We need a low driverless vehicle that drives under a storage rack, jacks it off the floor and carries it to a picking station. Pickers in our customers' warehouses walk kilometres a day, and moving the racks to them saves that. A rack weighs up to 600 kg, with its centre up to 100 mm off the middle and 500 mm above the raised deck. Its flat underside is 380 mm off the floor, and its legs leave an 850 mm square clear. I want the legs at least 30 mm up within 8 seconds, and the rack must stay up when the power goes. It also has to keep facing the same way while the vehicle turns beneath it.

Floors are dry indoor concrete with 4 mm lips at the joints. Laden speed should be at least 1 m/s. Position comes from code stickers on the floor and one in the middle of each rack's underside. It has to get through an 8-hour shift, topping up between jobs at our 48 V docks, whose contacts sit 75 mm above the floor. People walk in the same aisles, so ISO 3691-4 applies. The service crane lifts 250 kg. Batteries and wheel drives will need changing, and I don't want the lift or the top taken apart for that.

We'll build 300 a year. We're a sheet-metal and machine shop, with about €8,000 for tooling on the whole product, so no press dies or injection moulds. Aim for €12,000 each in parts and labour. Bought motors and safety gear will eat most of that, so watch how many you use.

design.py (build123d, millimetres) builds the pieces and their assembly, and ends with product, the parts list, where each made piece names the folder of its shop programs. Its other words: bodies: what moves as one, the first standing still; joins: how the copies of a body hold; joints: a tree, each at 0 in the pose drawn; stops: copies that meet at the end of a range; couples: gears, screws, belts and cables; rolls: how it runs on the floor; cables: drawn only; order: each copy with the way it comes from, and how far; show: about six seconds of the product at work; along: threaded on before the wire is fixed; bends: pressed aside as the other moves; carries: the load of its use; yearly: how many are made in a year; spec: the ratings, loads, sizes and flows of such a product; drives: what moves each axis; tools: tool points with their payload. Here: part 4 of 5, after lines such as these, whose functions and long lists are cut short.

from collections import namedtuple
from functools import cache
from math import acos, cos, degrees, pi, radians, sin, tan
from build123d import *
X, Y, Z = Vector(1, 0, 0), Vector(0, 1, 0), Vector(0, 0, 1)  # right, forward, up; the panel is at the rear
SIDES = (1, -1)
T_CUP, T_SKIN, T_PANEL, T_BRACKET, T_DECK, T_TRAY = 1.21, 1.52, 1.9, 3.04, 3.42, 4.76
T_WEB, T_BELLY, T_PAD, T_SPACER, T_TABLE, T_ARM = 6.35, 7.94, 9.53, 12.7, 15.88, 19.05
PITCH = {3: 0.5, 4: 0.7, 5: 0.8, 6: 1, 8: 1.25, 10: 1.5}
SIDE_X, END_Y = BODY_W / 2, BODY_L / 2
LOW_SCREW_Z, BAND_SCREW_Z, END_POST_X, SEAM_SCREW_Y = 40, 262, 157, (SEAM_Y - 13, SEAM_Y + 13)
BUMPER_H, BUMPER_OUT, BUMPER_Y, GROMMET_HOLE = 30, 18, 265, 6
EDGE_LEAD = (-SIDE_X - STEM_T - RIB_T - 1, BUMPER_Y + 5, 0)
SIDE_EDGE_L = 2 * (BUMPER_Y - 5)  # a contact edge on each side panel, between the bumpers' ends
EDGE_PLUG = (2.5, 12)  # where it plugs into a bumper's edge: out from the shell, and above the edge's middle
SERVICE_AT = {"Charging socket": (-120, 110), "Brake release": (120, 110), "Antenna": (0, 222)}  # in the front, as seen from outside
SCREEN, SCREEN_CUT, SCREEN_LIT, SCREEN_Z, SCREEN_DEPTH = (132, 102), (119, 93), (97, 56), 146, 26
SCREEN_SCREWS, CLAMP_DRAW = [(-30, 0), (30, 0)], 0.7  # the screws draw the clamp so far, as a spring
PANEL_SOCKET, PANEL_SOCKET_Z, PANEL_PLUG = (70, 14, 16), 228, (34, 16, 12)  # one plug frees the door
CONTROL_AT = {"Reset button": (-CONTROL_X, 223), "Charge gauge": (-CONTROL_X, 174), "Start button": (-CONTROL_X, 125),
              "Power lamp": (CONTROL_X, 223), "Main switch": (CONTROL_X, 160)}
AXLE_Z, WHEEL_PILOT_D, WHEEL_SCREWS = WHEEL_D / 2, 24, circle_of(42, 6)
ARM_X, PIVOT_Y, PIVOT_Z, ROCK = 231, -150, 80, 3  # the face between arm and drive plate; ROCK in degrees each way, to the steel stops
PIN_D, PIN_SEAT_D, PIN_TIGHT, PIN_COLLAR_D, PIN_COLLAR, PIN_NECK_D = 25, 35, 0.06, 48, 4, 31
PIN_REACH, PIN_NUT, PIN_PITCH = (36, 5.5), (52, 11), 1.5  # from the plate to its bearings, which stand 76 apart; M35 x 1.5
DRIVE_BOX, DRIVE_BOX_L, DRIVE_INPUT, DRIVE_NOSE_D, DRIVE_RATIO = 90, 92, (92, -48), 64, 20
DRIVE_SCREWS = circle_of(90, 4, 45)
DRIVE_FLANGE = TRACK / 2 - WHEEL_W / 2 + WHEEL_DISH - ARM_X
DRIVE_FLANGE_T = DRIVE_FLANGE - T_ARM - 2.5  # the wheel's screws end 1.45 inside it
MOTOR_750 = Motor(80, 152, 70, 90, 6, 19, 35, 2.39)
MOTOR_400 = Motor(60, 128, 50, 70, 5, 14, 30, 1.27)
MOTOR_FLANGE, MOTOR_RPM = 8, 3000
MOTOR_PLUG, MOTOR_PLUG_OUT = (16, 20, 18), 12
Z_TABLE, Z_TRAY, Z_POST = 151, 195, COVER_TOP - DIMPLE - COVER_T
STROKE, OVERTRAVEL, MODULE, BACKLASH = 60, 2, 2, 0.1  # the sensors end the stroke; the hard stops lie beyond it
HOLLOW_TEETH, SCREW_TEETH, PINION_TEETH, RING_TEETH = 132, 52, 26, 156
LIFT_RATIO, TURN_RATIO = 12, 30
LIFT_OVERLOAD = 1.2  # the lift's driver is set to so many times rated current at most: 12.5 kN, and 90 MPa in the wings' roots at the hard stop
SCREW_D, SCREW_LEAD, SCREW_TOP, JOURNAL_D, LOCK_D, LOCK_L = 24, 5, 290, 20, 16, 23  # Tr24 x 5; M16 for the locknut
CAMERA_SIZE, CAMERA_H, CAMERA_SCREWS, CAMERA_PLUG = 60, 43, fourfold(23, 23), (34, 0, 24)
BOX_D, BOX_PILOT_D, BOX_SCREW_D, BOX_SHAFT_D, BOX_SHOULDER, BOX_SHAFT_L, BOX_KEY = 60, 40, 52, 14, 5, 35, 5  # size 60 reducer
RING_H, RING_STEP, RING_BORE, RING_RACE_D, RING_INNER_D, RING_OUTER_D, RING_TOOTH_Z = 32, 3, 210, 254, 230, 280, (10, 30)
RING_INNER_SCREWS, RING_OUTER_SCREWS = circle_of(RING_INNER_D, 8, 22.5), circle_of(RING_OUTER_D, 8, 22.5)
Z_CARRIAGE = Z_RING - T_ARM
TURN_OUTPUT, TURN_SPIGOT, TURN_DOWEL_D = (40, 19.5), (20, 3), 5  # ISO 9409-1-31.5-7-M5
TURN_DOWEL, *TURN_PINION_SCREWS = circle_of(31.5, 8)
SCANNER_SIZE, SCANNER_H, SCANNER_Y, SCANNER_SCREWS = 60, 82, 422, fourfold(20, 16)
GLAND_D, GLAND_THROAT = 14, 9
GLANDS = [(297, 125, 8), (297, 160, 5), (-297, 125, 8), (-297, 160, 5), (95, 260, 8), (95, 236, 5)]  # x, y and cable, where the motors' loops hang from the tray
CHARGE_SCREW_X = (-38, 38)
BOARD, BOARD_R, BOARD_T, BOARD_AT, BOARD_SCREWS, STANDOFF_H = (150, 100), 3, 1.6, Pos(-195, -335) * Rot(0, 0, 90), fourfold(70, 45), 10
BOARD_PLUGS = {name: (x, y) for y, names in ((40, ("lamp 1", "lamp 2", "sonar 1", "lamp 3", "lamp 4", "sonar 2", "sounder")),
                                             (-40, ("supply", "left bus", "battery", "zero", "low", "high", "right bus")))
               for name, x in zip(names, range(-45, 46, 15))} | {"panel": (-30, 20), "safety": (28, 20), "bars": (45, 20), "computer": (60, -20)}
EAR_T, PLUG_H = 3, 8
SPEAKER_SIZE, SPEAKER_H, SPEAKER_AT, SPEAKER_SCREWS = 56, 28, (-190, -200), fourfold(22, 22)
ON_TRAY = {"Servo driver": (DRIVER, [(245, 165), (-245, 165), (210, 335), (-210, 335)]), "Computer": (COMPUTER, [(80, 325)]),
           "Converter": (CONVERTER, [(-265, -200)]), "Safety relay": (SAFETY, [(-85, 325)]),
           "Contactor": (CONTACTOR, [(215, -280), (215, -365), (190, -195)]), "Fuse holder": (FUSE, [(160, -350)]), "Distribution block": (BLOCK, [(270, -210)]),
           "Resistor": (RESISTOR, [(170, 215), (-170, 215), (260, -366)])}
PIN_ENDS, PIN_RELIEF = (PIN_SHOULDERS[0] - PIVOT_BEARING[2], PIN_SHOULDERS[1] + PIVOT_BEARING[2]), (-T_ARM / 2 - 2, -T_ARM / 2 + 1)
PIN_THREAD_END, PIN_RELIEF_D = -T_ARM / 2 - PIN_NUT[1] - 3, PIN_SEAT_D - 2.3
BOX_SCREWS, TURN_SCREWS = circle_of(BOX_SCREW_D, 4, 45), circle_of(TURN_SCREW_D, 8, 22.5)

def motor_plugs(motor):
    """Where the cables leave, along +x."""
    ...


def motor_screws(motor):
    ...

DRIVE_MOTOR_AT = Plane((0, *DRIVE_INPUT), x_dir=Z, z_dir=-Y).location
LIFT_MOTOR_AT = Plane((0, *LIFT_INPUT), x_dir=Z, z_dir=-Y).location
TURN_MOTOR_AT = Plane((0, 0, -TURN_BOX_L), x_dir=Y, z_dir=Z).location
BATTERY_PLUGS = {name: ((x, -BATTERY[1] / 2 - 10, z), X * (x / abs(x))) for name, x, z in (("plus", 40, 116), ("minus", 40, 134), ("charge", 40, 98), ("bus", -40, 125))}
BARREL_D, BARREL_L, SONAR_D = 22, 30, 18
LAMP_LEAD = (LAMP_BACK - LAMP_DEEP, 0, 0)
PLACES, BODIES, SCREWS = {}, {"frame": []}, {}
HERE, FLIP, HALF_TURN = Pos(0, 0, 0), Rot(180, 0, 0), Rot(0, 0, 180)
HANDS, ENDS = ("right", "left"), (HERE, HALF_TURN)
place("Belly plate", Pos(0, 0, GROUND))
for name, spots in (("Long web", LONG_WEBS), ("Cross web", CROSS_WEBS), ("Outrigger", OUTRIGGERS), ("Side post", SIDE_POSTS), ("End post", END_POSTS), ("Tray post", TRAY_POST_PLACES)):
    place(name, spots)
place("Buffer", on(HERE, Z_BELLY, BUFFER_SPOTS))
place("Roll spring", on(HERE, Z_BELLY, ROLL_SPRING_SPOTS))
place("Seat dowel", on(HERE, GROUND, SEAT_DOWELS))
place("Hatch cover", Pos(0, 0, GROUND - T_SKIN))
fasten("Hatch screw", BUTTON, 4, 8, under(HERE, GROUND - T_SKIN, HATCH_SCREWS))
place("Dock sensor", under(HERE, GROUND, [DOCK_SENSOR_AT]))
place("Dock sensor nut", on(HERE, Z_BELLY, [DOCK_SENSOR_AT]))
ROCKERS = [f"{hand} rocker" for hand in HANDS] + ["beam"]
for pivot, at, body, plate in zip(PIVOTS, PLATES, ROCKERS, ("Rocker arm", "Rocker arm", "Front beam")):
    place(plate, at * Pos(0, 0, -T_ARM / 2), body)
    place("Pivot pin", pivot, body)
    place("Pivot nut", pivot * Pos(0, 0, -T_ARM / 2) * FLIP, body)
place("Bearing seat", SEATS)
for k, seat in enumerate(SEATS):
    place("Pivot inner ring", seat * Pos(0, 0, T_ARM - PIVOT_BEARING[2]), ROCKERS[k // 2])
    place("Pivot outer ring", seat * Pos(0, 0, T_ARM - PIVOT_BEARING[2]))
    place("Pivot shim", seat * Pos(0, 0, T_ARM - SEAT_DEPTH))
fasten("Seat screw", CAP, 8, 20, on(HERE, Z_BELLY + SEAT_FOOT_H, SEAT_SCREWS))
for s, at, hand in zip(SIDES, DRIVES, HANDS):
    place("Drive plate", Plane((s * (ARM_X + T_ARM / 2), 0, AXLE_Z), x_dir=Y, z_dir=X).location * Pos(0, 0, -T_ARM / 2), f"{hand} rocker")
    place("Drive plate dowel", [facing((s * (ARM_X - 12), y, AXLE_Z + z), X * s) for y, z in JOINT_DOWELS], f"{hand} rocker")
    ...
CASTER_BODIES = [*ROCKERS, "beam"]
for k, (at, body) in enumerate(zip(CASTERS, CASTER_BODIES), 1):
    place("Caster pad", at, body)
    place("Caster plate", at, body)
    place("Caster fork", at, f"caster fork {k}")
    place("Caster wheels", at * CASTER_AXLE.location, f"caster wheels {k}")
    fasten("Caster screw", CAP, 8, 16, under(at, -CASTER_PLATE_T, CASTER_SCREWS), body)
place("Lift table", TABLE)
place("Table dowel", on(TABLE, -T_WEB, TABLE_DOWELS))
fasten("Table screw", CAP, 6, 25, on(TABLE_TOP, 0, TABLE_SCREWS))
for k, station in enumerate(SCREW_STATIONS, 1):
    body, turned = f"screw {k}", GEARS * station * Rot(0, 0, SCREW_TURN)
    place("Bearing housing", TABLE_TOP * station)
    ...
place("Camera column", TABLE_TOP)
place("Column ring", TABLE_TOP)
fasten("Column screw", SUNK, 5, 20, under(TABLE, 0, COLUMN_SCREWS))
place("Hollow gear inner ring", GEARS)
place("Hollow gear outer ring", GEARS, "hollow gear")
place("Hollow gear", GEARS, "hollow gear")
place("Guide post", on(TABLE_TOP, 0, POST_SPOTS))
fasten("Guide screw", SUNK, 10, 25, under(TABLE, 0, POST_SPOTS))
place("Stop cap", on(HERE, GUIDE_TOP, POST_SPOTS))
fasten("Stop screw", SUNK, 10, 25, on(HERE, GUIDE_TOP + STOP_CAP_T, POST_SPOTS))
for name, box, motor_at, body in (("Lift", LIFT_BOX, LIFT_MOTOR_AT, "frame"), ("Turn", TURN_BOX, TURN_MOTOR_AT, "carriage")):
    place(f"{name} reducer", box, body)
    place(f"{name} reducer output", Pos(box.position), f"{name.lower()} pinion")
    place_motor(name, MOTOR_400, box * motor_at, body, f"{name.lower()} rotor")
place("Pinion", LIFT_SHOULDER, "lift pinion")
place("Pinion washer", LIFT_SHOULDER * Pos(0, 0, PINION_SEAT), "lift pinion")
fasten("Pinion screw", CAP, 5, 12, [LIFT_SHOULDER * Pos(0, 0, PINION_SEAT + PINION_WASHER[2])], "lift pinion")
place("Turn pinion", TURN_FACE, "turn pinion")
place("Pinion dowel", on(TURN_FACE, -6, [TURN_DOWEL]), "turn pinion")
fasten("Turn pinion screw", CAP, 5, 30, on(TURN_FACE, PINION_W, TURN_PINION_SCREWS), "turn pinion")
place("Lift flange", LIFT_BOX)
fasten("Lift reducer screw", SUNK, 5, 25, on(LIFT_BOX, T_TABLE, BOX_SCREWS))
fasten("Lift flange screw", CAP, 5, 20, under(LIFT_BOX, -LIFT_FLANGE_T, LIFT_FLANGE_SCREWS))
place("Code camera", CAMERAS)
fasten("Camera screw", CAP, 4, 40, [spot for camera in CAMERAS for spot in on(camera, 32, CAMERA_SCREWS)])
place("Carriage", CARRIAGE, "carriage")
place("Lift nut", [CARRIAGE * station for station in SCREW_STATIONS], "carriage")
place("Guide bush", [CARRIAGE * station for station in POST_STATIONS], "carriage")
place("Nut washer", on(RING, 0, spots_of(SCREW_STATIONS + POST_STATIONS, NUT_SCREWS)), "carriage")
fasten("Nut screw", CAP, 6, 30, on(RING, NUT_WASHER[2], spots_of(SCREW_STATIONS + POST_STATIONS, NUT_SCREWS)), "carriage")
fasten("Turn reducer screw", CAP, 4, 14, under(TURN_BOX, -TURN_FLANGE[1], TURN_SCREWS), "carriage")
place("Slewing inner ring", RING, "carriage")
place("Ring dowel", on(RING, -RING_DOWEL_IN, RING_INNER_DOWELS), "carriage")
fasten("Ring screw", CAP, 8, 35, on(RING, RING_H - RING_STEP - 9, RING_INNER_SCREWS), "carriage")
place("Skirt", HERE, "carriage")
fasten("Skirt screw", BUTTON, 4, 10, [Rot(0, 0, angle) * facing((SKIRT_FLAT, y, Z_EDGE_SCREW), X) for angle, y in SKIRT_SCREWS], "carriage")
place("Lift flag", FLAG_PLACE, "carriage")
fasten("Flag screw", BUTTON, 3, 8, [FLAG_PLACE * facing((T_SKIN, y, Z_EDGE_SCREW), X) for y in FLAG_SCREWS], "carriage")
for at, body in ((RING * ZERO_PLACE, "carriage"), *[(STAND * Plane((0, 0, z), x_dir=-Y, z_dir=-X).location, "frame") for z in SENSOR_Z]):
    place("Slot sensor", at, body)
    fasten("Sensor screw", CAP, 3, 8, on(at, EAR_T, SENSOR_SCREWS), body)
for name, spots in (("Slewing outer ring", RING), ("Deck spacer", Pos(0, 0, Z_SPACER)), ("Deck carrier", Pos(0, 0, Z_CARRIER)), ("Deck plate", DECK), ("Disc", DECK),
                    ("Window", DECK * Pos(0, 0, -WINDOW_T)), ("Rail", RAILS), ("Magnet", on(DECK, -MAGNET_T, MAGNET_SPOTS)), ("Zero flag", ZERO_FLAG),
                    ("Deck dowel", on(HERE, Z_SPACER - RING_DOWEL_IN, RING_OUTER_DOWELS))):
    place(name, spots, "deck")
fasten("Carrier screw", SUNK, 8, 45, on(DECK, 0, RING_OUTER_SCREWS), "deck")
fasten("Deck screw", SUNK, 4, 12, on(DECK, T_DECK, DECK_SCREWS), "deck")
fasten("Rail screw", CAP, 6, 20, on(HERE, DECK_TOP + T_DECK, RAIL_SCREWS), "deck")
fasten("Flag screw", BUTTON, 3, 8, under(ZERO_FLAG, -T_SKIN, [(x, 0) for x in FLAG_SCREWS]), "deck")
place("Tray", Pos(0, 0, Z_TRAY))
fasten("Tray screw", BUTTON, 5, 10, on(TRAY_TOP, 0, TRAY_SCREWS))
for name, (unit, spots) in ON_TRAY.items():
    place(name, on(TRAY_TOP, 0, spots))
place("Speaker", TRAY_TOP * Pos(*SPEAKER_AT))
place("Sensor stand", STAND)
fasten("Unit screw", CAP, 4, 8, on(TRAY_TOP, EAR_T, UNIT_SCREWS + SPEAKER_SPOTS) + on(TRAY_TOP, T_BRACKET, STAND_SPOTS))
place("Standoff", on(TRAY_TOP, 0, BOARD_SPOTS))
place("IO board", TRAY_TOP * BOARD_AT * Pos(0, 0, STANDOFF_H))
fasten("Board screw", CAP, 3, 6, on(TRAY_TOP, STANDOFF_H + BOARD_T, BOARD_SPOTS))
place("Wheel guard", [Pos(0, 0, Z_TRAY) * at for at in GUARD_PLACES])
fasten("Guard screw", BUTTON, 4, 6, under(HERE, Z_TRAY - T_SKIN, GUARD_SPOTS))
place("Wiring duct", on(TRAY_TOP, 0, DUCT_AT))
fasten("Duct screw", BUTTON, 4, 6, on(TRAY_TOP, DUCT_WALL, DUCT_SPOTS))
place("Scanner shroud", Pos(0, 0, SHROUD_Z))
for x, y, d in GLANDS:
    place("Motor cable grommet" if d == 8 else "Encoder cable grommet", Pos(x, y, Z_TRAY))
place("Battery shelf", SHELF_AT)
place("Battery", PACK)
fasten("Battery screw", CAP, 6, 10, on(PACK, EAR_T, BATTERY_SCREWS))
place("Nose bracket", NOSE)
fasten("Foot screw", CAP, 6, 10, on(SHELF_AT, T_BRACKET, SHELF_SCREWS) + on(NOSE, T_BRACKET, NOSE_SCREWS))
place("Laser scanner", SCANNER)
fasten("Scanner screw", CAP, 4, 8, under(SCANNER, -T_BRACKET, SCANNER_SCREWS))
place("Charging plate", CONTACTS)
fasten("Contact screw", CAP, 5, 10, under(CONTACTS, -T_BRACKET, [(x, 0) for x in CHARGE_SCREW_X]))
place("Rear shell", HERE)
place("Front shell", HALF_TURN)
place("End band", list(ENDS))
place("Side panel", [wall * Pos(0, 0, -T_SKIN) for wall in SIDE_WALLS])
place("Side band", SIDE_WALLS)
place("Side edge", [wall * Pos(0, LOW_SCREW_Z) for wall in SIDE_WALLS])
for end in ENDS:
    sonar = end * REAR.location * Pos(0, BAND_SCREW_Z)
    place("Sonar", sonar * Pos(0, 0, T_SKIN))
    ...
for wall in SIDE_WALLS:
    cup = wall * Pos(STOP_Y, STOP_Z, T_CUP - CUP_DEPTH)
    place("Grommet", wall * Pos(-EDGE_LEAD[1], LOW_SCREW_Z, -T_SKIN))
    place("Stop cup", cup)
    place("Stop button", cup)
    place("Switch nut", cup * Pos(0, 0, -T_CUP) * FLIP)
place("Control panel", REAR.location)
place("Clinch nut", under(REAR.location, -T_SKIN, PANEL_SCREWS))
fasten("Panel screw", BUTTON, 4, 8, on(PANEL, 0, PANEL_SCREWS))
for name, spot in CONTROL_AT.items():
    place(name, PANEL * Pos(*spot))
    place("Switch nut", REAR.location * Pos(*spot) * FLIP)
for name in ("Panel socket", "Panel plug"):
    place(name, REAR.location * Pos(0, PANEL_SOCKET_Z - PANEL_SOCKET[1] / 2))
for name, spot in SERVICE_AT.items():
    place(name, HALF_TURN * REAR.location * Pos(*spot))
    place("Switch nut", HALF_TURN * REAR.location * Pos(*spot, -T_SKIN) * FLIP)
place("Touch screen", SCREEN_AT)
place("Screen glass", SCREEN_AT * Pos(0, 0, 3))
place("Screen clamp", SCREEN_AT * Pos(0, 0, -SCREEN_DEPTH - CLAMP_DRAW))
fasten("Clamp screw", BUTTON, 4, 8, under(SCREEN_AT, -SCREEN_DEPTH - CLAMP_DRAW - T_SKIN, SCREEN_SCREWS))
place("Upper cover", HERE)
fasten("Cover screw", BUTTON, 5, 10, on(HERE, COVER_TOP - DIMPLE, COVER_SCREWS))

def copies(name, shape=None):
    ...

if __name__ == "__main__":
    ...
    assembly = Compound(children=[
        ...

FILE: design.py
        *copies("Contact screw"),  # Contact screw
        *copies("Corner screw"),  # Corner screw
        *copies("Band screw"),  # Band screw
        *copies("Bumper screw"),  # Bumper screw
        *copies("Panel screw"),  # Panel screw
        *copies("Clamp screw"),  # Clamp screw
        *copies("Cover screw"),  # Cover screw
    ])


# ================================================================ the product
def made(name, material, finish, **more):
    return name, {"folder": name.lower().replace(" ", "_"), "material": material, "finish": finish, **more}


def bought(name, what, finish=None, grams=None, *threads, **more):
    given = {"finish": finish, "grams": grams, "threads": [t for group in threads for t in group]}
    return name, {"bought": what, **{key: value for key, value in given.items() if value}, **more}


def threads(d, spots, z0, z1, at=HERE, male=False, pitch=None):
    return [{"male": male, "d": d, "pitch": pitch or PITCH[d], "from": list((at * Pos(x, y, z0)).position), "to": list((at * Pos(x, y, z1)).position)} for x, y in spots]


AXIS = [(0, 0)]
S235, S355, DC01, C45, ALLOY, BRONZE = "mild steel S235", "structural steel S355", "steel DC01", "steel C45", "alloy steel 42CrMo4", "phosphor bronze"
AL6061, AL5052 = "aluminium 6061-T6", "aluminium 5052-H32"
YELLOW, BLACK, DECK_BLACK, FRAME_GREY, ZINC, DARK = "#f0c419 paint", "#17171a paint", "#303136 paint", "#4a4e55 paint", "zinc steel", "blackened steel"
SERVO_750, SERVO_400 = (f"servo motor 48 V {watts} W 3000 rpm with brake and multi-turn absolute safety encoder" for watts in (750, 400))
DRIVE_BOX_NAME = f"right-angle planetary reducer size 90, {DRIVE_RATIO}:1, flange output"
LIFT_BOX_NAME, TURN_BOX_NAME = f"right-angle planetary reducer size 60, {LIFT_RATIO}:1", f"flange-output planetary reducer size 64, {TURN_RATIO}:1, taper roller bearings, 60 N m, tilting 150 N m"
CASTER_NAME, RING_NAME = "twin-wheel AGV swivel caster 75 x 30 mm, cast polyurethane on ball bearings, 400 kg at 6 km/h", "four-point slewing bearing 210 x 316 x 32, sealed, 156 outer teeth of module 2"
SCREEN_NAME, PANEL_PLUG_NAME = "touch screen 4.3 inch 24 V 4 W", "ten-pole keyed latching connector 24 V 5 A, socket on a self-adhesive base"
BARREL = threads(BARREL_D, AXIS, 0, -BARREL_L, male=True, pitch=1)
PIECES = dict([
    made("Belly plate", S355, FRAME_GREY),
    *[made(name, S235, FRAME_GREY) for name in ("Long web", "Cross web", "Outrigger", "Side post", "End post", "Tray post")],
    made("Rocker arm", S355, ZINC), made("Drive plate", S355, ZINC), made("Front beam", S355, ZINC), made("Caster pad", S235, ZINC), made("Bearing seat", S235, DARK),
    made("Pivot pin", C45, "steel", threads=threads(PIN_SEAT_D, AXIS, PIN_THREAD_END, PIN_RELIEF[0], male=True, pitch=PIN_PITCH)), made("Wheel hub", C45, DARK), made("Tyre", "rubber NBR", "#d9641e plastic"), made("Wheel guard", DC01, ZINC),
    made("Lift table", AL6061, "aluminium"), made("Carriage", AL6061, "aluminium"), made("Bearing housing", C45, DARK),
    made("Lift screw", C45, "steel"), made("Lift nut", BRONZE, "bronze"), made("Guide bush", BRONZE, "bronze"), made("Guide post", C45, "steel"),
    *[made(name, ALLOY, "steel") for name in ("Screw gear", "Hollow gear", "Pinion", "Turn pinion")],
    made("Stop cap", C45, DARK), made("Camera column", AL6061, "aluminium"), made("Column ring", AL6061, "aluminium"), made("Lift flange", AL6061, "aluminium"),
    made("Lift flag", DC01, ZINC), made("Zero flag", DC01, ZINC), made("Sensor stand", S235, ZINC), made("Nose bracket", S235, ZINC), made("Screen clamp", DC01, ZINC),
    made("Scanner shroud", DC01, BLACK), made("Skirt", AL5052, BLACK), made("Hatch cover", DC01, ZINC), made("Battery shelf", S235, ZINC),
    made("Deck spacer", AL6061, "aluminium"), made("Deck carrier", AL6061, BLACK), made("Deck plate", AL5052, DECK_BLACK), made("Disc", S235, YELLOW),
    made("Window", "acrylic", "#d9a916 plastic"),
    made("Rail", S235, BLACK), made("Tray", AL5052, "aluminium"), made("IO board", "FR4", "green plastic"),
    *[made(name, DC01, YELLOW) for name in ("Rear shell", "Front shell", "Side panel")],
    *[made(name, DC01, BLACK) for name in ("End band", "Side band", "Control panel", "Stop cup")],
    made("Bumper carrier", "aluminium 6063-T6", "aluminium"), made("Upper cover", "ABS", "#222226 plastic"),
    bought("Buffer", "rubber buffer 25 x 15 with M6 stud", "black rubber", 18, threads(6, AXIS, 0, 1 - T_BELLY, male=True)),
    bought("Roll spring", "steel-faced polyurethane buffer 40 x 30 with M8 stud, 85 Shore A, 0.8 kN/mm", "black rubber", 70, threads(8, AXIS, 0, 1 - T_BELLY, male=True), material="rubber"),
    *[bought(f"Pivot {ring} ring", "BEARING 6205") for ring in ("inner", "outer")], bought("Pivot shim", "shim ring DIN 988 42 x 52 x 0.5", "steel", 3),
    *[bought(f"Hollow gear {ring} ring", "ball bearing 61816-2RS, 80 x 100 x 10", "steel", grams) for ring, grams in (("inner", 55), ("outer", 95))],
    *[bought(f"Screw {ring} ring", "double-row angular contact ball bearing 3204-2RS, 20 x 47 x 20.6", "steel", grams) for ring, grams in (("inner", 50), ("outer", 110))],
    bought("Slewing inner ring", RING_NAME, "steel", 3500), bought("Slewing outer ring", RING_NAME, "steel", 5200, threads(8, RING_OUTER_SCREWS, RING_H, RING_H - 18)),
    bought("Caster plate", CASTER_NAME, ZINC, 750), bought("Caster fork", CASTER_NAME, ZINC, 500), bought("Caster wheels", CASTER_NAME, "#d9641e plastic", 550),
    bought("Drive motor", SERVO_750, BLACK, 2500), bought("Drive rotor", SERVO_750, "steel", 800),
    *[bought(f"{name} motor", SERVO_400, BLACK, 1200) for name in ("Lift", "Turn")], *[bought(f"{name} rotor", SERVO_400, "steel", 400) for name in ("Lift", "Turn")],
    bought("Drive reducer", DRIVE_BOX_NAME, "aluminium", 3000, threads(8, DRIVE_SCREWS, 0, -16), threads(6, motor_screws(MOTOR_750), 0, 16, DRIVE_MOTOR_AT)),
    bought("Drive reducer input", DRIVE_BOX_NAME, "steel", 200), bought("Drive reducer output", DRIVE_BOX_NAME, "steel", 1200, threads(8, WHEEL_SCREWS, DRIVE_FLANGE, DRIVE_FLANGE - DRIVE_FLANGE_T)),
    bought("Lift reducer", LIFT_BOX_NAME, "aluminium", 1200, threads(5, BOX_SCREWS, 0, -11), threads(5, motor_screws(MOTOR_400), 0, 16, LIFT_MOTOR_AT)),
    bought("Turn reducer", TURN_BOX_NAME, "aluminium", 1000, threads(5, motor_screws(MOTOR_400), 0, 16, TURN_MOTOR_AT)),
    *[bought(f"{name} reducer input", what, "steel", 100) for name, what in (("Lift", LIFT_BOX_NAME), ("Turn", TURN_BOX_NAME))],
    bought("Lift reducer output", LIFT_BOX_NAME, "steel", 600, threads(5, AXIS, BOX_SHAFT_L, BOX_SHAFT_L - 13)),
    bought("Turn reducer output", TURN_BOX_NAME, "steel", 500, threads(5, TURN_PINION_SCREWS, TURN_OUTPUT[1], TURN_OUTPUT[1] - 10)),
    bought("Battery", "LiFePO4 battery pack 48 V 30 Ah with protection board (BMS), thermistors, 100 A fuse, remotely switched discharge contactor, charge port fused 20 A and keyed plugs", "#27477d paint", 14000),
    bought("Servo driver", "servo driver 48 V 25 A, 60 A peak, CANopen, with 24 V logic supply, two-channel STO, brake output and braking chopper", BLACK, 400),
    bought("Computer", "fanless industrial computer 24 V 15 W with gyroscope, CAN and Wi-Fi, SMA connector for an external antenna", "aluminium", 800),
    bought("Converter", "DC/DC converter 48 V to 24 V 8 A, with fused outputs", "aluminium", 350),
    bought("Safety relay", "two-channel safety controller 24 V 5 W with safe speed monitor for two encoders", "#e8c21a plastic", 400),
    bought("Contactor", "DC contactor 48 V 100 A with mirror contact, coil 24 V 3 W with suppressor", "black plastic", 280),
    bought("Fuse holder", "four-way fuse holder 58 V with fuses of 80, 40, 10 and 7.5 A", "black plastic", 160),
    bought("Distribution block", "two-pole distribution block 125 A with four 30 A 58 V fuses", "grey plastic", 240),
    bought("Resistor", "aluminium-clad resistor 5 ohm 50 W", "aluminium", 70), bought("Wiring duct", "slotted wiring duct 50 x 60", "grey plastic", 70, material="PVC"),
    bought("Speaker", "sounder 24 V 2 W", "black plastic", 70),
    bought("Code camera", "code reading camera 24 V 3 W with ring light", BLACK, 200),
    bought("Laser scanner", "safety laser scanner 24 V 4 W, 3 m, with switched fields", BLACK, 250, threads(4, SCANNER_SCREWS, 0, 7)),
    bought("Charging plate", "two-pole charging contact plate 35 A, with a sense lead behind 10 kilohm", "copper", 150, threads(5, [(x, 0) for x in CHARGE_SCREW_X], 0, 9)),
    bought("Slot sensor", "slotted photoelectric sensor 24 V, 10 mm gap", "black plastic", 8),
    bought("Sonar", "ultrasonic sensor M18 x 1, 24 V", "black plastic", 25, threads(SONAR_D, AXIS, 0, -BARREL_L, male=True, pitch=1)),
    bought("Dock sensor", "two-channel coded magnetic safety sensor M18 x 1, 24 V, 40 mm", "#e8c21a plastic", 40, threads(SONAR_D, AXIS, 0, -BARREL_L, male=True, pitch=1)),
    bought("Corner lamp", "three-colour LED strip 24 V 1 W in a silicone profile", "#f1dfc0 plastic", 35),
    bought("Contact edge", "safety contact edge 30 x 18, two-channel, 10 mm travel, with a socket for a second edge", "black rubber", 280, material="rubber EPDM"),
    bought("Side edge", "self-adhesive safety contact edge 30 x 18, two-channel, 10 mm travel, with a plug for the first edge", "black rubber", 190, material="rubber EPDM"),
    bought("Stop button", "emergency stop button 22 mm, two NC contacts, 24 V", "#9c1a1a plastic", 45, BARREL),
    bought("Reset button", "push button 22 mm 24 V", "stainless steel", 30, BARREL), bought("Start button", "push button 22 mm 24 V, green ring", "#56705f plastic", 30, BARREL),
    bought("Power lamp", "LED pilot lamp 22 mm 24 V 0.3 W", "white plastic", 20, BARREL), bought("Charge gauge", "LED battery gauge 22 mm 24 V 0.3 W", "#35c98a plastic", 25, BARREL),
    bought("Main switch", "lockable rotary switch 22 mm 24 V 3 A", "#8e1f26 plastic", 45, BARREL),
    bought("Panel socket", PANEL_PLUG_NAME, "white plastic", 15), bought("Panel plug", PANEL_PLUG_NAME, "white plastic", 8),
    bought("Charging socket", "two-pole touch-proof charging socket 22 mm, 60 V 20 A, with pilot contact and cap", "black plastic", 35, BARREL),
    bought("Brake release", "key switch 22 mm 24 V 3 A, two NO and two NC contacts", "stainless steel", 50, BARREL),
    bought("Antenna", "screw-mount external antenna 2.4 and 5 GHz, M22, with coaxial lead and SMA plug", "black plastic", 50, BARREL),
    bought("Touch screen", SCREEN_NAME, "#8f9296 plastic", 260, threads(4, SCREEN_SCREWS, -SCREEN_DEPTH, 8 - SCREEN_DEPTH)), bought("Screen glass", SCREEN_NAME, "white plastic", 20),
    bought("Switch nut", "panel nut M22 x 1", "brass", 6, threads(BARREL_D, AXIS, 0, 4, pitch=1)),
    *[bought(name, "panel nut M18 x 1", "brass", 6, threads(SONAR_D, AXIS, 0, 4, pitch=1)) for name in ("Sonar nut", "Dock sensor nut")],
    bought("Locknut", "ISO7040 M16"), bought("Corner nut", "ISO7040 M5"), bought("Clinch nut", "CLINCH M4"), bought("Magnet", "MAGNET 12x3"),
    bought("Locknut washer", "ISO7089 M16"), bought("Nut washer", "ISO7089 M6"), bought("Circlip", "internal retaining clip DIN 472 47 x 1.75", DARK, 6, material="spring steel", flexible=True),
    bought("Pivot nut", "self-locking slotted nut M35 x 1.5", ZINC, 80, threads(PIN_SEAT_D, AXIS, 0, PIN_NUT[1], pitch=PIN_PITCH)),
    bought("Standoff", "hexagon spacer M3 x 10, male and female", "brass", 2, threads(3, AXIS, 0, -T_TRAY, male=True), threads(3, AXIS, STANDOFF_H, STANDOFF_H - 7)),
    bought("Grommet", "rubber grommet 3 x 6", "black rubber", 0.2, material="rubber"),
    *[bought(f"{name} cable grommet", f"slit rubber grommet {d} x {GLAND_D}, gripping", "black rubber", 1, material="rubber") for name, d in (("Motor", 8), ("Encoder", 5))],
    bought("Gear key", "parallel key DIN 6885 A 6 x 6 x 14", "steel", 4), bought("Pinion washer", "large washer ISO 7093 M6", ZINC, 3),
    bought("Table dowel", "ISO2338 6x20"), bought("Ring dowel", "ISO2338 6x24"), bought("Deck dowel", "ISO2338 6x35"),
    bought("Seat dowel", "ISO2338 6x16"), bought("Pinion dowel", "ISO2338 5x12"), bought("Drive plate dowel", "ISO2338 8x24"),
    *[bought(name, f"{standard} M{d}x{length}", ZINC if name in ("Panel screw", "Rail screw") else None) for name, (standard, d, length) in SCREWS.items()],
])


def each(name, *numbers):
    """Copies by their numbers, or all of them."""
    return [f"{name}-{n}" for n in numbers or range(1, len(PLACES[name]) + 1)]


def share(name, k, parts):
    """The k-th of so many equal shares of a piece's copies."""
    size = len(PLACES[name]) // parts
    return each(name)[(k - 1) * size:k * size]


def spot_of(copy):
    name, _, number = copy.rpartition("-")
    return PLACES[name][int(number) - 1]


def way_of(copy, local=Z):
    return (spot_of(copy) * Pos(local)).position - spot_of(copy).position


def joined(how, these, those):
    return [[a, b, how] for a, b in zip(these, those * len(these) if len(those) == 1 else those)]


FRAME_PARTS = [copy for name in ("Long web", "Cross web", "Outrigger", "Side post", "End post", "Tray post") for copy in each(name)]
JOINS = [
    *joined("weld", FRAME_PARTS, ["Belly plate-1"]), *joined("weld", each("Outrigger"), 2 * each("Long web")),  # MIG fillets
    *[join for web in each("Long web") for join in joined("weld", each("Cross web"), [web])],
    *joined("weld", each("Caster pad"), [*each("Rocker arm"), "Front beam-1", "Front beam-1"]),
    *joined("press", each("Pivot pin"), [*each("Rocker arm"), "Front beam-1"]), *joined("press", each("Pivot inner ring"), each("Pivot pin", 1, 1, 2, 2, 3, 3)),
    *joined("press", each("Screw inner ring"), each("Lift screw")), *joined("snap", each("Circlip"), each("Bearing housing")),
    *joined("press", each("Hollow gear outer ring"), each("Hollow gear")),  # with retaining compound
    *joined("press", each("Drive plate dowel"), each("Rocker arm", 1, 1, 2, 2)), *joined("press", each("Seat dowel"), ["Belly plate-1"]), ["Pinion dowel-1", "Turn pinion-1", "press"],
    *joined("overmould", each("Tyre"), each("Wheel hub")),
    *joined("press", each("Table dowel"), each("Long web")), *joined("press", each("Ring dowel"), ["Slewing inner ring-1"]), *joined("press", each("Deck dowel"), ["Slewing outer ring-1"]),
    *joined("press", each("Clinch nut"), ["Rear shell-1"]), *joined("glue", each("Magnet"), ["Deck carrier-1"]), *joined("magnet", each("Magnet"), ["Disc-1"]),
    *joined("snap", each("Grommet"), each("Side panel")), *joined("snap", each("Motor cable grommet") + each("Encoder cable grommet"), ["Tray-1"]),
    ["Window-1", "Disc-1", "glue"], ["Panel socket-1", "Control panel-1", "glue"], *joined("glue", each("Stop cup") + each("Side edge"), 2 * each("Side panel")),
    *joined("glue", each("Corner lamp"), 2 * ["Rear shell-1"] + 2 * ["Front shell-1"]), *joined("snap", each("Contact edge"), each("Bumper carrier")),
]


def hinge(name, on_body, moves, copy, **more):
    """A hinge on the z axis of a copy."""
    return {"name": name, "type": "hinge", "on": on_body, "moves": moves, "at": list(spot_of(copy).position), "axis": list(way_of(copy)), **more}


JOINTS = [
    *[hinge(body, "frame", body, pin, axis=list(axis), range=[-ROCK, ROCK], holds_by="load") for body, pin, axis in zip(ROCKERS, each("Pivot pin"), (X, X, Y))],
    *[hinge(f"{hand} wheel", f"{hand} rocker", f"{hand} wheel", f"Wheel hub-{k}", axis=list(-X)) for k, hand in enumerate(HANDS, 1)],
    *[hinge(f"{hand} rotor", f"{hand} rocker", f"{hand} rotor", f"Drive rotor-{k}") for k, hand in enumerate(HANDS, 1)],
    *[hinge(f"caster swivel {k}", body, f"caster fork {k}", f"Caster fork-{k}", holds_by="load") for k, body in enumerate(CASTER_BODIES, 1)],
    *[hinge(f"caster wheels {k}", f"caster fork {k}", f"caster wheels {k}", f"Caster wheels-{k}", axis=list(-X)) for k in (1, 2, 3, 4)],
    {"name": "lift", "type": "slide", "on": "frame", "moves": "carriage", "at": [0, 0, Z_CARRIAGE], "axis": list(Z), "range": [-OVERTRAVEL, STROKE + OVERTRAVEL]},
    *[hinge(f"screw {k}", "frame", f"screw {k}", f"Lift screw-{k}") for k in (1, 2, 3, 4)],
    hinge("hollow gear", "frame", "hollow gear", "Hollow gear-1"), hinge("lift pinion", "frame", "lift pinion", "Pinion-1"), hinge("lift rotor", "frame", "lift rotor", "Lift rotor-1"),
    hinge("turntable", "carriage", "deck", "Slewing outer ring-1"), hinge("turn pinion", "carriage", "turn pinion", "Turn pinion-1"), hinge("turn rotor", "carriage", "turn rotor", "Turn rotor-1"),
]


def reducer(rotor, joint, ratio, name, k=1):
    return {"follows": rotor, "drive": joint, "ratio": ratio, "between": [f"{name} reducer input-{k}", f"{name} reducer output-{k}"], "unit": True}


COUPLES = [
    *[reducer(f"{hand} rotor", f"{hand} wheel", s * DRIVE_RATIO, "Drive", k) for k, (hand, s) in enumerate(zip(HANDS, SIDES), 1)],
    *[{"follows": f"screw {k}", "drive": "lift", "ratio": -360 / SCREW_LEAD, "between": [f"Lift screw-{k}", f"Lift nut-{k}"]} for k in (1, 2, 3, 4)],
    {"follows": "hollow gear", "drive": "screw 1", "ratio": -SCREW_TEETH / HOLLOW_TEETH, "between": ["Hollow gear-1", "Screw gear-1"]},
    *[{"follows": f"screw {k}", "drive": "hollow gear", "ratio": -HOLLOW_TEETH / SCREW_TEETH, "between": [f"Screw gear-{k}", "Hollow gear-1"]} for k in (2, 3, 4)],
    {"follows": "lift pinion", "drive": "hollow gear", "ratio": -HOLLOW_TEETH / PINION_TEETH, "between": ["Pinion-1", "Hollow gear-1"]},
    reducer("lift rotor", "lift pinion", LIFT_RATIO, "Lift"),
    {"follows": "turn pinion", "drive": "turntable", "ratio": -RING_TEETH / PINION_TEETH, "between": ["Turn pinion-1", "Slewing outer ring-1"]},
    reducer("turn rotor", "turn pinion", TURN_RATIO, "Turn"),
]
STOPS = [
    *[{"joint": body, "at": at, "between": [plate, stop]} for body, plate, stops in zip(ROCKERS, [*each("Rocker arm"), "Front beam-1"], (each("Outrigger", 1, 3), each("Outrigger", 2, 4), each("Long web")))
      for at, stop in zip((ROCK, -ROCK), stops)],
    {"joint": "lift", "at": -OVERTRAVEL, "between": ["Guide bush-1", "Guide post-1"]}, {"joint": "lift", "at": STROKE + OVERTRAVEL, "between": ["Guide bush-1", "Stop cap-1"]},
]


def drive(joint, name, k, torque, gain, speed, overload=2.5):
    return {"joint": joint, "by": [f"{name} motor-{k}", f"{name} rotor-{k}"], "rated": round(torque * gain), "peak": round(overload * torque * gain), "speed": round(speed, 1), "brake": True}


LIFT_GEARING, TURN_GEARING = LIFT_RATIO * SCREW_TEETH / PINION_TEETH, TURN_RATIO * RING_TEETH / PINION_TEETH

DRIVEN = [  # efficiencies: 0.9 at the wheels, 0.8 at the deck, 0.85 x 0.32 through gears and screws
    *[drive(f"{hand} wheel", "Drive", k, MOTOR_750.torque, 0.9 * DRIVE_RATIO, 6 * MOTOR_RPM / DRIVE_RATIO) for k, hand in enumerate(HANDS, 1)],
    drive("lift", "Lift", 1, MOTOR_400.torque, 0.85 * 0.32 * LIFT_GEARING * 2000 * pi / SCREW_LEAD, MOTOR_RPM / 60 / LIFT_GEARING * SCREW_LEAD, LIFT_OVERLOAD),
    drive("turntable", "Turn", 1, MOTOR_400.torque, 0.8 * TURN_GEARING, 60),
]


# ---------------------------------------------------------------- order of assembly
def put(names, way=None, travel=60, **more):
    return {"put": names if isinstance(names, list) else [names], **({} if way is None else {"from": [round(v, 6) for v in way], "travel": travel}), **more}


def driven_in(names, travel=None):
    """Steps for screws, nuts and the like, each along its own axis."""
    ways = {}
    for name in names:
        ways.setdefault(tuple(round(v, 6) + 0 for v in way_of(name)), []).append(name)
    return [put(some, way, travel or SCREWS[some[0].rpartition("-")[0]][2] + 2) for way, some in ways.items()]


def group(name, *steps):
    return {"group": name, "steps": list(steps)}


def both(stem, k):
    return [f"{stem} inner ring-{k}", f"{stem} outer ring-{k}"]


def gearmotor(name, k=1, parts=1):
    motor = f"{name} motor-{k}"
    return group(f"{name} drive {k}", put([f"{name} reducer-{k}", f"{name} reducer input-{k}", f"{name} reducer output-{k}"]),
                 put([motor, f"{name} rotor-{k}"], -way_of(motor), 40), *driven_in(share(f"{name} motor screw", k, parts)))


def pivot_steps(k):
    steps = [put(f"Pivot pin-{k}", way_of(f"Pivot pin-{k}"), 80), *driven_in([f"Pivot nut-{k}"], 60)]
    for n in (2 * k - 1, 2 * k):
        out = -way_of(f"Bearing seat-{n}")
        steps += [put(both("Pivot", n), out, 20), put(f"Pivot shim-{n}", out, 5), put(f"Bearing seat-{n}", out, 25)]
    return steps


def caster_steps(k):
    return [put([f"Caster {part}-{k}" for part in ("plate", "fork", "wheels")], -Z, 30), *driven_in(share("Caster screw", k, 4))]


def rocker_steps(k):
    return [group(f"rocker {k}", put(f"Rocker arm-{k}"), put(f"Caster pad-{k}", -Z, 20), put(share("Drive plate dowel", k, 2), X * SIDES[k - 1], 15), *pivot_steps(k), *caster_steps(k)),
            put(f"@rocker {k}", Z, 300)]


def wheel_drive_steps(k):
    """From the side of the finished chassis, as in a repair."""
    out = X * SIDES[k - 1]
    return [gearmotor("Drive", k, 2), group(f"wheel {k}", put(f"Wheel hub-{k}"), put(f"Tyre-{k}", in_place="poured")),  # pressed and cured on its hub
            group(f"wheel drive {k}", put(f"Drive plate-{k}"), put(f"@Drive drive {k}", -out), *driven_in(share("Drive reducer screw", k, 2))),
            put(f"@wheel drive {k}", out, 190), *driven_in(share("Drive plate screw", k, 2)), put(f"@wheel {k}", out, 70), *driven_in(share("Wheel screw", k, 2))]


def lift_drive_steps():
    """From below the finished chassis, as in a repair."""
    return [gearmotor("Lift"),
            group("lift drive", put("Lift flange-1"), put("@Lift drive 1", -Z, 40), *driven_in(each("Lift reducer screw")),
                  put("Pinion-1", Z, 40), put("Pinion washer-1", Z, 10), *driven_in(each("Pinion screw"))),
            put("@lift drive", -Z, 175), *driven_in(each("Lift flange screw")), put("Hatch cover-1", -Z, 10), *driven_in(each("Hatch screw"))]


def spindle(k):
    return group(f"spindle {k}", put(f"Lift screw-{k}"), put(f"Gear key-{k}", way_of(f"Gear key-{k}"), 10), put(f"Screw gear-{k}", -Z, 90))


def housing(k):
    return group(f"housing {k}", put(f"Bearing housing-{k}"), put(both("Screw", k), Z, 40), put(f"Circlip-{k}", Z, 10))


def end_steps(k, shell):
    way = Y * -SIDES[k - 1]
    return [put(shell), put(f"End band-{k}", way, 180), *driven_in(share("Corner screw", k, 2)), *driven_in(share("Corner nut", k, 2), 10),
            *[put(lamp, -way_of(lamp, X), 20) for lamp in share("Corner lamp", k, 2)], put(f"Sonar-{k}", way, 40), put(f"Sonar nut-{k}", -way, 35)]


def side_steps(k):
    out = X * SIDES[k - 1]
    return [group(f"side {k}", put(f"Side panel-{k}"), put(f"Grommet-{k}", out, 8), put(f"Stop cup-{k}", out, 30), put(f"Side edge-{k}", out, 20), put(f"Stop button-{k}", out), put(f"Switch nut-{k}", -out, 35)),
            put(f"@side {k}", out, 80), put(f"Side band-{k}", out, 20)]


STATIONS = (1, 2, 3, 4)
ORDER = [
    put("Belly plate-1"), *[put(each(name), Z, 130) for name in ("Long web", "Cross web", "Outrigger")],
    *[put(each(name), Z, 30) for name in ("Side post", "End post", "Tray post")], put(each("Buffer") + each("Roll spring"), Z, 15), put(each("Table dowel") + each("Seat dowel"), Z, 15),
    put("Dock sensor-1", -Z, 35), put("Dock sensor nut-1", Z, 30),
    *rocker_steps(1), *rocker_steps(2),
    group("beam", put("Front beam-1"), put(each("Caster pad", 3, 4), -Z, 20), *pivot_steps(3), *caster_steps(3), *caster_steps(4)), put("@beam", Z, 300),
    *driven_in(each("Seat screw")),
    *[part(k) for k in STATIONS for part in (spindle, housing)],
    group("column", put("Hollow gear-1"), put(both("Hollow gear", 1), -Z, 15), put("Camera column-1", Z, 40), put("Column ring-1", -Z, 20)),
    group("lift", put("Lift table-1"), *[put(f"@housing {k}", Z, 40) for k in STATIONS], *driven_in(each("Housing screw")),
          put(each("Guide post"), Z, 15), *driven_in(each("Guide screw")),
          put("@column", Z, 40), *driven_in(each("Column screw")),
          *[put(f"@spindle {k}", Z, 90) for k in STATIONS], *driven_in(each("Locknut washer"), 30), *driven_in(each("Locknut"), 30),
          put("Code camera-1", -Z, 20), *driven_in(share("Camera screw", 1, 2))),
    put("@lift", Z, 270), *driven_in(each("Table screw")),  # table and lugs are reamed for their dowels in one jig
    group("nose", put("Nose bracket-1"), put("Charging plate-1", Y, 10), *driven_in(each("Contact screw")), put("Laser scanner-1", Z, 10), *driven_in(each("Scanner screw"))),
    put("@nose", Z, 270), put("Battery shelf-1", Z, 270), *driven_in(each("Foot screw")),
    group("tray", put("Tray-1"), put(each("Wheel guard") + each("Scanner shroud"), -Z, 10), *driven_in(each("Guard screw")),
          put(each("Motor cable grommet") + each("Encoder cable grommet"), Z, 10), *[put(each(name), Z, 20) for name in (*ON_TRAY, "Speaker", "Standoff", "Wiring duct")],
          put("IO board-1", Z, 20), *driven_in(each("Board screw") + each("Duct screw")), *driven_in(each("Unit screw")[:-2])),
    put("@tray", Z, 200), *driven_in(each("Tray screw")),
    *[put(nut, Z, 100, lead=SCREW_LEAD, at=list(spot_of(nut).position)) for nut in each("Lift nut")],  # all four down to one gauge block
    gearmotor("Turn"), group("turn pinion", put("Turn pinion-1"), put("Pinion dowel-1", -Z, 10)),
    group("carriage", put("Carriage-1"), put(each("Guide bush"), -Z, 10), put(each("Nut washer")[12:], Z, 10), *driven_in(each("Nut screw")[12:]),
          put("@Turn drive 1", -Z, 60), *driven_in(each("Turn reducer screw")), put("@turn pinion", Z, 20), *driven_in(each("Turn pinion screw")),
          put("Slot sensor-1", Z, 10), *driven_in(each("Sensor screw", 1, 2))),
    put("@carriage", Z, 270), put(each("Nut washer")[:12], Z, 10), *driven_in(each("Nut screw")[:12]), put(each("Stop cap"), Z, 10), *driven_in(each("Stop screw")),
    group("slewing ring", put(both("Slewing", 1)), put(each("Ring dowel"), -Z, 15), put(each("Deck dowel"), Z, 20)),  # each ring lies on the anvil for its own dowels
    put("@slewing ring", Z, 60), *driven_in(each("Ring screw")),
    put("Skirt-1", Z, 70), *driven_in(each("Skirt screw")), put("Code camera-2", Z, 60), *driven_in(share("Camera screw", 2, 2)),
    put("Lift flag-1", Z, 100), *driven_in(each("Flag screw", 1, 2)),
    group("sensor stand", put("Sensor stand-1"), *driven_in(each("Slot sensor", 2, 3), 10), *driven_in(each("Sensor screw", 3, 4, 5, 6))),
    put("@sensor stand", Z, 110), *driven_in(each("Unit screw")[-2:]),
    *lift_drive_steps(), *wheel_drive_steps(1), *wheel_drive_steps(2), *side_steps(1), *side_steps(2),
    group("panel", put("Control panel-1"), put(["Touch screen-1", "Screen glass-1"], -Y, 40), put("Screen clamp-1", Y, 30), *driven_in(each("Clamp screw")),
          put([f"{name}-1" for name in CONTROL_AT], -Y, 40), *driven_in(each("Switch nut")[2:-len(SERVICE_AT)], 35), put(["Panel socket-1", "Panel plug-1"], Y, 20)),
    group("rear end", *end_steps(1, "Rear shell-1"), put(each("Clinch nut"), Y, 10)), put("@rear end", -Y, 200),
    group("front end", *end_steps(2, "Front shell-1"), put([f"{name}-1" for name in SERVICE_AT], Y, 40), *driven_in(each("Switch nut")[-len(SERVICE_AT):], 35)),
    put("@front end", Y, 200), *driven_in(each("Band screw")),
    put("Battery-1", -Y, 280), *driven_in(each("Battery screw")), put("@panel", -Y, 50), *driven_in(each("Panel screw")),
    put("Bumper carrier-1", -Y, 220), put("Bumper carrier-2", Y, 220), *driven_in(each("Bumper screw")), put("Contact edge-1", -Y, 220), put("Contact edge-2", Y, 220),
    put("Upper cover-1", Z, 50), *driven_in(each("Cover screw")), put("Deck spacer-1", Z, 40),
    group("carrier", put("Deck carrier-1"), put(each("Magnet"), Z, 10), put("Zero flag-1", -Z, 10), *driven_in(each("Flag screw", 3, 4))),
    put("@carrier", Z, 60), *driven_in(each("Carrier screw")), put("Deck plate-1", Z, 20), *driven_in(each("Deck screw")), put(each("Rail"), Z, 20), *driven_in(each("Rail screw")),
    group("lid", put("Disc-1"), put("Window-1", -Z, 10)), put("@lid", Z, 20),
]


# ---------------------------------------------------------------- cables
Pin = namedtuple("Pin", "body at way")  # where a cable is held: a plug (way: out of it) or a tie (way: along the cable)
BEND = 3.8  # radius of the bends, in diameters
RED, BLUE, ORANGE, GREEN, VIOLET, GREY, JACKET = "red rubber", "#1c2f6b rubber", "orange rubber", "green rubber", "#6a3d8f rubber", "grey rubber", "black rubber"


def lead(copy, at, way=Z):
    body = next(name for name, members in BODIES.items() if copy in members)
    return Pin(body, (spot_of(copy) * Pos(at)).position, way_of(copy, way))


def tie(at, way, body="frame"):
    return Pin(body, Vector(at), Vector(way).normalized())


def hung(k, rise):
    """On the way up through the tray's k-th grommet."""
    return tie((*GLANDS[k - 1][:2], Z_TRAY + rise), Z)


def plug(copy, name):
    unit = ON_TRAY[copy.rpartition("-")[0]][0]
    return lead(copy, (*unit.plugs[name], unit.size[2] + PLUG_H))


def socket(name):
    return lead("IO board-1", (*BOARD_PLUGS[name], BOARD_T))


def pole(name):
    return lead("Battery-1", *BATTERY_PLUGS[name])


def motor_lead(copy, name):
    return lead(copy, motor_plugs(MOTOR_750 if "Drive" in copy else MOTOR_400)[name], X)


def turn_motor_lead(name):
    """The turn motor's plugs are angled to the right, so that its loops swing along the front cross web, and clear of it, as the lift rises."""
    x, _, z = motor_plugs(MOTOR_400)[name]
    return lead("Turn motor-1", (x - MOTOR_PLUG_OUT / 2, -MOTOR_PLUG[1] / 2, z), -Y)


def tail(copy, x=0, y=0):
    """From the end of a switch's barrel."""
    return lead(copy, (x, y, -BARREL_L), -Z)


def flank(copy, side):
    """From the side of a switch's barrel."""
    return lead(copy, Z * (8 - BARREL_L) + side * (BARREL_D / 2), side)


def door(side, k):
    """The k-th way, from the top, in one end of the panel's socket."""
    return lead("Panel socket-1", (side * PANEL_SOCKET[0] / 2, PANEL_SOCKET[1] / 2 + 4 * (2 - k), -4 * (4 - k)), X * side)


def corner_at(course, k):
    """A bare number stands for the corner that lies so far straight out of the plug or tie beside it."""
    stop = course[k]
    if isinstance(stop, (int, float)):
        pin = course[k - 1] if isinstance(course[k - 1], Pin) else course[k + 1]
        return pin.at + pin.way * stop
    return stop.at if isinstance(stop, Pin) else Vector(stop)


def cable(d, finish, *course):
    """From plug to plug, round corners (x, y, z). Between ties on two bodies it hangs free."""
    spots, through, body = [corner_at(course, k) for k in range(len(course))], [], None
    for k, stop in enumerate(course):
        if isinstance(stop, Pin):
            body = stop.body
            through.append((body, stop.at, -stop.way if k == len(course) - 1 else stop.way))
            continue
        a, b = (spots[k] - spots[k - 1]).normalized(), (spots[k + 1] - spots[k]).normalized()
        half = radians(a.get_angle(b) / 2)
        leg, rise = BEND * d * tan(half), BEND * d * (1 / cos(half) - 1)
        arc = [(body, spots[k] - a * leg, a), (body, spots[k] + (b - a).normalized() * rise, (a + b).normalized()), (body, spots[k] + b * leg, b)]
        through += [point for point in arc if (point[1] - through[-1][1]).length > 2]
    return {"d": d, "finish": finish, "through": [[body, [round(v, 2) for v in at], [round(v, 3) for v in way]] for body, at, way in through]}


# Cable ties on stick-on mounts hold the runs outside the two ducts, and the ends of the loops to the zero sensor and the door; they are left undrawn
# 48 V: the main switch closes the contactor inside the battery (30 Ah, 60 A, 120 A for 10 s, fused 100 A); with it off, or the door unplugged, the rail is dead.
#   10 mm2 silicone wire runs to the fuse holder, whose fuses face the battery's bay; from there
#   80 A through contactor 1 to the distribution block, and 30 A fuses (behind the right side panel) and 2 x 4 mm2 to each driver (25 A, 60 A peak);
#   10 A in 1 mm2 through contactor 2 and resistor 3 (5 ohm), which charge the drivers' capacitors for 0.3 s before contactor 1 closes;
#   40 A in 6 mm2 through contactor 3 to the charging contacts (30 A);
#   7.5 A in 1 mm2 to the converter (4.5 A), whose minus is the battery's.
#   The hand socket goes in 2.5 mm2 to the battery's own charge port (20 A), so it charges with the main switch off and doesn't feed the rail.
# 24 V, 8 A: one fused output to the board, which feeds computer, screen, lamps, sensors and, in the bus cables, the drivers' logic and encoders (3.2 A),
#   so that no stop loses a position; one to the safety controller, which feeds scanner, dock sensor, the three contactors and the four brakes (2.5 A).
# Motors: drivers 1 and 2 run the right and left wheel (20 A, 50 A peak), driver 3 the turntable (11 A, 28 A peak) and driver 4 the lift (11 A, limited to 13 A).
#   Each orange cable carries three phases of 2 mm2 and the brake's pair; each green one an encoder.
# CAN (violet): board to drivers 1 and 3, to drivers 2 and 4, and to battery, screen and computer. The battery's cable also carries the main switch's pair.
# Door: its six leads end in its socket. One 24 V cable leads on to the board, with a loop that lets the door come 200 back to be unplugged.
# Stop: both buttons, the contact edges (each side's plugged into a bumper's) and the scanner go to the safety controller in two channels. Its "safe stop" cable to each driver carries
#   the stop request, both STO channels and the only supply of that driver's brake output. On the scanner or a button the wheels ramp down at 0.8 m/s2 (0.4 in a bend) under
#   the controller's watch, into the pack or resistors 1 and 2; then, or when the ramp is missed, STO and the brakes' supply drop, and on a button contactor 1.
#   An edge drops all three at once. The mirror contacts of contactors 1 and 2 must be shut before the reset button is taken.
# Speed: the wheels' safety encoders are looped through to the controller, which chooses the scanner's field by them: 1.5 m at the limit of 1.2 m/s
#   (0.24 m in 0.2 s of response and 0.9 m of ramp), and 0.3 m from standstill to 0.3 m/s.
#   In a bend it holds the speed to 0.8 m/s and speed times rate of turn to 0.125 m/s2, and keeps the 1.5 m field above 0.3 m/s.
#   Where only the edges guard, no part of the shell closes on anything faster than 0.08 m/s: that is the limit backward, and 12 degrees/s in a spin or a bend.
#   The laden vehicle then stops within the edge's 10: 2 to switch, 4 in 50 ms of delay and 2.5 on the brakes.
# Docking: the field opens round the charger only while the board asks for it, the dock sensor reads the coded strip on the last 0.4 m before the charger,
#   and the speed is 0.08 m/s at most. The sensor must have been off since the last docking; anywhere else the field is never off.
# Charging: the controller closes contactor 3 when the board asks for it, on the strip and at a standstill, and holds STO until its mirror contact is shut again.
#   The board reads the contacts' voltage, and stops the vehicle if they are live off the dock. The hand socket's pilot contact holds STO while a plug is in.
# Towing: the key switch in the front feeds the two wheel brakes from the controller's 24 V, past the drivers' outputs, and holds STO meanwhile.
# Sensors: cameras and scanner to the computer (Ethernet); sonars, the lift's two slot sensors, the deck's zero sensor and the buttons
#   to the board's inputs. Lamps, gauge, sounder and the two requests to the safety controller hang on its low-side outputs. There is no fan.
# Radio: a coaxial lead runs from the computer to the antenna on the front shell.
CABLES = [
    # motors and encoders
    cable(8, ORANGE, motor_lead("Drive motor-1", "power"), hung(1, -10), hung(1, 10), 40, 49, plug("Servo driver-1", "motor")),
    cable(5, GREEN, motor_lead("Drive motor-1", "encoder"), hung(2, -25), hung(2, 10), 56, 25, plug("Servo driver-1", "encoder")),
    cable(8, ORANGE, motor_lead("Drive motor-2", "power"), hung(3, -10), hung(3, 10), 65, 37, plug("Servo driver-2", "motor")),
    cable(5, GREEN, motor_lead("Drive motor-2", "encoder"), hung(4, -25), hung(4, 10), 60, 35, plug("Servo driver-2", "encoder")),
    cable(8, ORANGE, turn_motor_lead("power"), hung(5, -5), hung(5, 10), 58, 41, plug("Servo driver-3", "motor")),
    cable(5, GREEN, turn_motor_lead("encoder"), hung(6, -20), hung(6, 10), 17, 30, plug("Servo driver-3", "encoder")),
    cable(8, ORANGE, motor_lead("Lift motor-1", "power"), 33, (41, 27, 145), (-74, 216, 145), (-74, 287, 280), 37, plug("Servo driver-4", "motor")),
    cable(5, GREEN, motor_lead("Lift motor-1", "encoder"), 26, (-81, 198, 138), (-81, 272, 227), 32, plug("Servo driver-4", "encoder")),
    # 48 V
    cable(7, RED, pole("plus"), 112, (160, -405, 268), 30, plug("Fuse holder-1", "in")),
    cable(7, RED, plug("Fuse holder-1", "out"), 40, 30, plug("Contactor-1", "in")),
    cable(7, RED, plug("Contactor-1", "out"), 30, 40, plug("Distribution block-1", "plus")),
    cable(7, BLUE, pole("minus"), 75, (251, -319, 269), 31, plug("Distribution block-1", "minus")),
    cable(3, RED, plug("Fuse holder-1", "precharge"), 24, 14, plug("Contactor-2", "in")),
    cable(3, RED, plug("Contactor-2", "out"), 22, 38, plug("Resistor-3", "a")),
    cable(3, RED, plug("Resistor-3", "b"), 20, 14, plug("Distribution block-1", "precharge")),
    cable(8, JACKET, plug("Distribution block-1", "1"), 42, (290, -38, 244), 41, plug("Servo driver-1", "supply")),
    cable(8, JACKET, plug("Distribution block-1", "3"), 47, (255, -92, 253), (255, 65, 253), 41, plug("Servo driver-3", "supply")),
    cable(8, JACKET, plug("Distribution block-1", "2"), 28, (238, -214, 280), (-144, -214, 280), (-267, -87, 280), (-267, -59, 239), 42, plug("Servo driver-2", "supply")),
    cable(8, JACKET, plug("Distribution block-1", "4"), 28, (260, -229, 280), (-209, -229, 280), (-286, -55, 244), 39, plug("Servo driver-4", "supply")),
    cable(5, JACKET, plug("Servo driver-1", "resistor"), 22, 34, plug("Resistor-1", "a")),
    cable(5, JACKET, plug("Servo driver-2", "resistor"), 33, 45, plug("Resistor-2", "a")),
    cable(3, RED, plug("Fuse holder-1", "control"), 45, 41, plug("Converter-1", "plus")),
    cable(3, BLUE, plug("Distribution block-1", "converter"), 45, (-187, -222, 283), 11, plug("Converter-1", "minus")),
    # charging
    cable(5, RED, lead("Charging plate-1", (8, 0, 0), -Z), 27, (205, 428, 240), (283, 343, 240), (283, -108, 240), 28, plug("Contactor-3", "out")),
    cable(5, RED, plug("Contactor-3", "in"), 22, 32, plug("Fuse holder-1", "charge")),
    cable(5, BLUE, lead("Charging plate-1", (-8, 0, 0), -Z), 32, (19, 423, 75), (255, 423, 245), (255, -112, 245), (270, -129, 260), 22, plug("Distribution block-1", "charge")),
    cable(4, RED, tail("Charging socket-1", 4), 18, (180, 385, 165), (270, 325, 172), (296, 317, 203), (278, -127, 210), (296, -165, 263), (284, -387, 270), (144, -428, 208), pole("charge")),
    cable(4, BLUE, tail("Charging socket-1", -4), 27, (235, 413, 130), (289, 281, 211), (289, -103, 211), 26, plug("Distribution block-1", "socket")),
    cable(3, GREY, tail("Charging socket-1", 0, 6), 12, (159, 434, 204), 14, plug("Safety relay-1", "pilot")),
    cable(3, GREY, lead("Charging plate-1", (0, 0, 0), -Z), 11, (-74, 443, 123), (-243, 423, 205), (-272, 336, 239), (-276, -98, 271), (-242, -208, 258), 8, socket("bars")),
    # 24 V and CAN
    cable(5, JACKET, plug("Converter-1", "board"), 26, 19, socket("supply")),
    cable(4, JACKET, plug("Converter-1", "safety"), 24, (-253, -120, 246), (-253, 68, 246), 22, plug("Safety relay-1", "supply")),
    cable(5, VIOLET, socket("right bus"), 33, (166, -192, 280), (252, -149, 229), (282, -7, 229), 31, plug("Servo driver-1", "bus in")),
    cable(5, VIOLET, plug("Servo driver-1", "bus out"), 16, 38, plug("Servo driver-3", "bus in")),
    cable(5, VIOLET, socket("left bus"), 21, (-283, -139, 242), (-283, -28, 218), 35, plug("Servo driver-2", "bus in")),
    cable(5, VIOLET, plug("Servo driver-2", "bus out"), 22, 22, plug("Servo driver-4", "bus in")),
    cable(4, VIOLET, pole("bus"), 78, 22, socket("battery")),
    cable(4, VIOLET, socket("computer"), 17, (-253, -138, 241), (-253, 86, 241), (-210, 159, 282), 27, plug("Computer-1", "board")),
    # Ethernet
    cable(4, GREY, lead("Code camera-1", CAMERA_PLUG, X), 18, (-52, 195, 127), (18, 283, 256), 28, plug("Computer-1", "down")),
    cable(4, GREY, lead("Code camera-2", CAMERA_PLUG, X), 20, (47, 16, 214), (47, 267, 214), (47, 267, 282), 26, plug("Computer-1", "up")),
    cable(4, GREY, lead("Laser scanner-1", (10, -SCANNER_SIZE / 2, 36), -Y), 60, (-22, 269, 188), (37, 269, 247), 23, plug("Computer-1", "scanner")),
    # radio
    cable(3, JACKET, tail("Antenna-1"), 25, (24, 392, 272), 22, plug("Computer-1", "antenna")),
    # safety circuit
    cable(4, GREY, lead("Laser scanner-1", (-10, -SCANNER_SIZE / 2, 36), -Y), 107, (-35, 259, 231), 22, plug("Safety relay-1", "scanner")),
    cable(4, GREY, flank("Stop button-1", -Y), 19, (279, -276, 105), (279, -276, 245), (252, 72, 235), (71, 240, 268), 16, plug("Safety relay-1", "stop 1")),
    cable(3, GREY, lead("Contact edge-1", EDGE_LEAD, X), tie((305, -270, LOW_SCREW_Z), -X), 28, (304, -276, 207), (304, -147, 207), (287, -116, 233), (291, 116, 248), 25,
          plug("Safety relay-1", "edge 1")),
    cable(4, GREY, flank("Stop button-2", Y), 10, (-272, 316, 235), 23, plug("Safety relay-1", "stop 2")),
    cable(3, GREY, lead("Contact edge-2", EDGE_LEAD, X), tie((-305, 270, LOW_SCREW_Z), X), 28, (-277, 322, 236), 16, plug("Safety relay-1", "edge 2")),
    *[cable(3, GREY, lead(f"Side edge-{k}", (-SIDE_EDGE_L / 2, EDGE_PLUG[1], EDGE_PLUG[0]), -X), lead(f"Contact edge-{k}", (-SIDE_X - EDGE_PLUG[0], BUMPER_Y, EDGE_PLUG[1]), -Y))
      for k in (1, 2)],
    cable(4, GREY, plug("Contactor-1", "coil and mirror contact"), 23, (268, -20, 208), (275, 132, 282), 48, plug("Safety relay-1", "coil 1")),
    cable(4, GREY, plug("Contactor-2", "coil and mirror contact"), 27, (265, -42, 223), (265, 117, 250), 18, plug("Safety relay-1", "coil 2")),
    cable(4, GREY, plug("Contactor-3", "coil and mirror contact"), 17, (240, -46, 283), (215, 40, 272), (119, 215, 267), 14, plug("Safety relay-1", "coil 3")),
    cable(4, GREY, tail("Dock sensor-1"), 8, (-61, 259, 232), (-114, 334, 251), 14, plug("Safety relay-1", "dock")),
    cable(4, GREY, socket("safety"), 15, (-259, -244, 245), (-259, 91, 245), 33, plug("Safety relay-1", "board")),
    cable(5, GREY, plug("Servo driver-1", "safe stop"), 38, 48, plug("Safety relay-1", "driver 1")),
    cable(5, GREY, plug("Servo driver-2", "safe stop"), 28, 38, plug("Safety relay-1", "driver 2")),
    cable(5, GREY, plug("Servo driver-3", "safe stop"), 38, 48, plug("Safety relay-1", "driver 3")),
    cable(5, GREY, plug("Servo driver-4", "safe stop"), 22, 32, plug("Safety relay-1", "driver 4")),
    cable(4, GREEN, plug("Servo driver-1", "speed"), 11, (224, 165, 282), 49, plug("Safety relay-1", "speed 1")),
    cable(4, GREEN, plug("Servo driver-2", "speed"), 18, 28, plug("Safety relay-1", "speed 2")),
    cable(4, GREY, tail("Brake release-1", 6), 18, (-149, 423, 223), 26, plug("Safety relay-1", "release")),
    cable(3, GREY, tail("Brake release-1", 0, 6), 15, (-154, 428, 232), 26, plug("Servo driver-1", "release")),
    cable(3, GREY, tail("Brake release-1", -6), 23, (-223, 424, 236), 16, plug("Servo driver-2", "release")),
    # door
    cable(3, GREY, flank("Reset button-1", X), door(-1, 1)),
    cable(3, GREY, flank("Charge gauge-1", X), 13, 44, door(-1, 2)),
    cable(3, GREY, flank("Start button-1", X), 19, 37, door(-1, 3)),
    cable(3, GREY, flank("Power lamp-1", -X), door(1, 1)),
    cable(3, GREY, flank("Main switch-1", -X), 14, 43, door(1, 2)),
    cable(4, VIOLET, lead("Touch screen-1", (55, (SCREEN_CUT[1] - 1) / 2, 18 - SCREEN_DEPTH), Y), 32, door(1, 3)),
    cable(6, JACKET, lead("Panel plug-1", (0, -PANEL_PLUG[1] / 2, 0.5 - PANEL_PLUG[2]), -Z), 23, (0, -435, 108), (-75, -435, 108), (-75, -435, 190), tie((-135, -435, 190), -X), 25,
          (-160, -435, 255), 45, socket("panel")),
    # board
    cable(3, GREY, tail("Sonar-1"), 11, 15, socket("sonar 1")),
    cable(3, GREY, tail("Sonar-2"), 68, (-291, 162, 246), (-291, -259, 246), 19, socket("sonar 2")),
    cable(4, GREY, lead("Corner lamp-1", LAMP_LEAD, -X), 28, (173, -380, 282), 71, socket("lamp 1")),
    cable(4, GREY, lead("Corner lamp-2", LAMP_LEAD, -X), 28, 22, socket("lamp 2")),
    cable(4, GREY, lead("Corner lamp-3", LAMP_LEAD, -X), 18, (-291, 369, 238), (-291, -279, 238), 16, socket("lamp 3")),
    cable(4, GREY, lead("Corner lamp-4", LAMP_LEAD, -X), 20, (288, 378, 224), (288, -121, 224), (207, -217, 248), 29, socket("lamp 4")),
    cable(4, GREY, lead("Speaker-1", (0, 0, SPEAKER_H)), 19, 28, socket("sounder")),
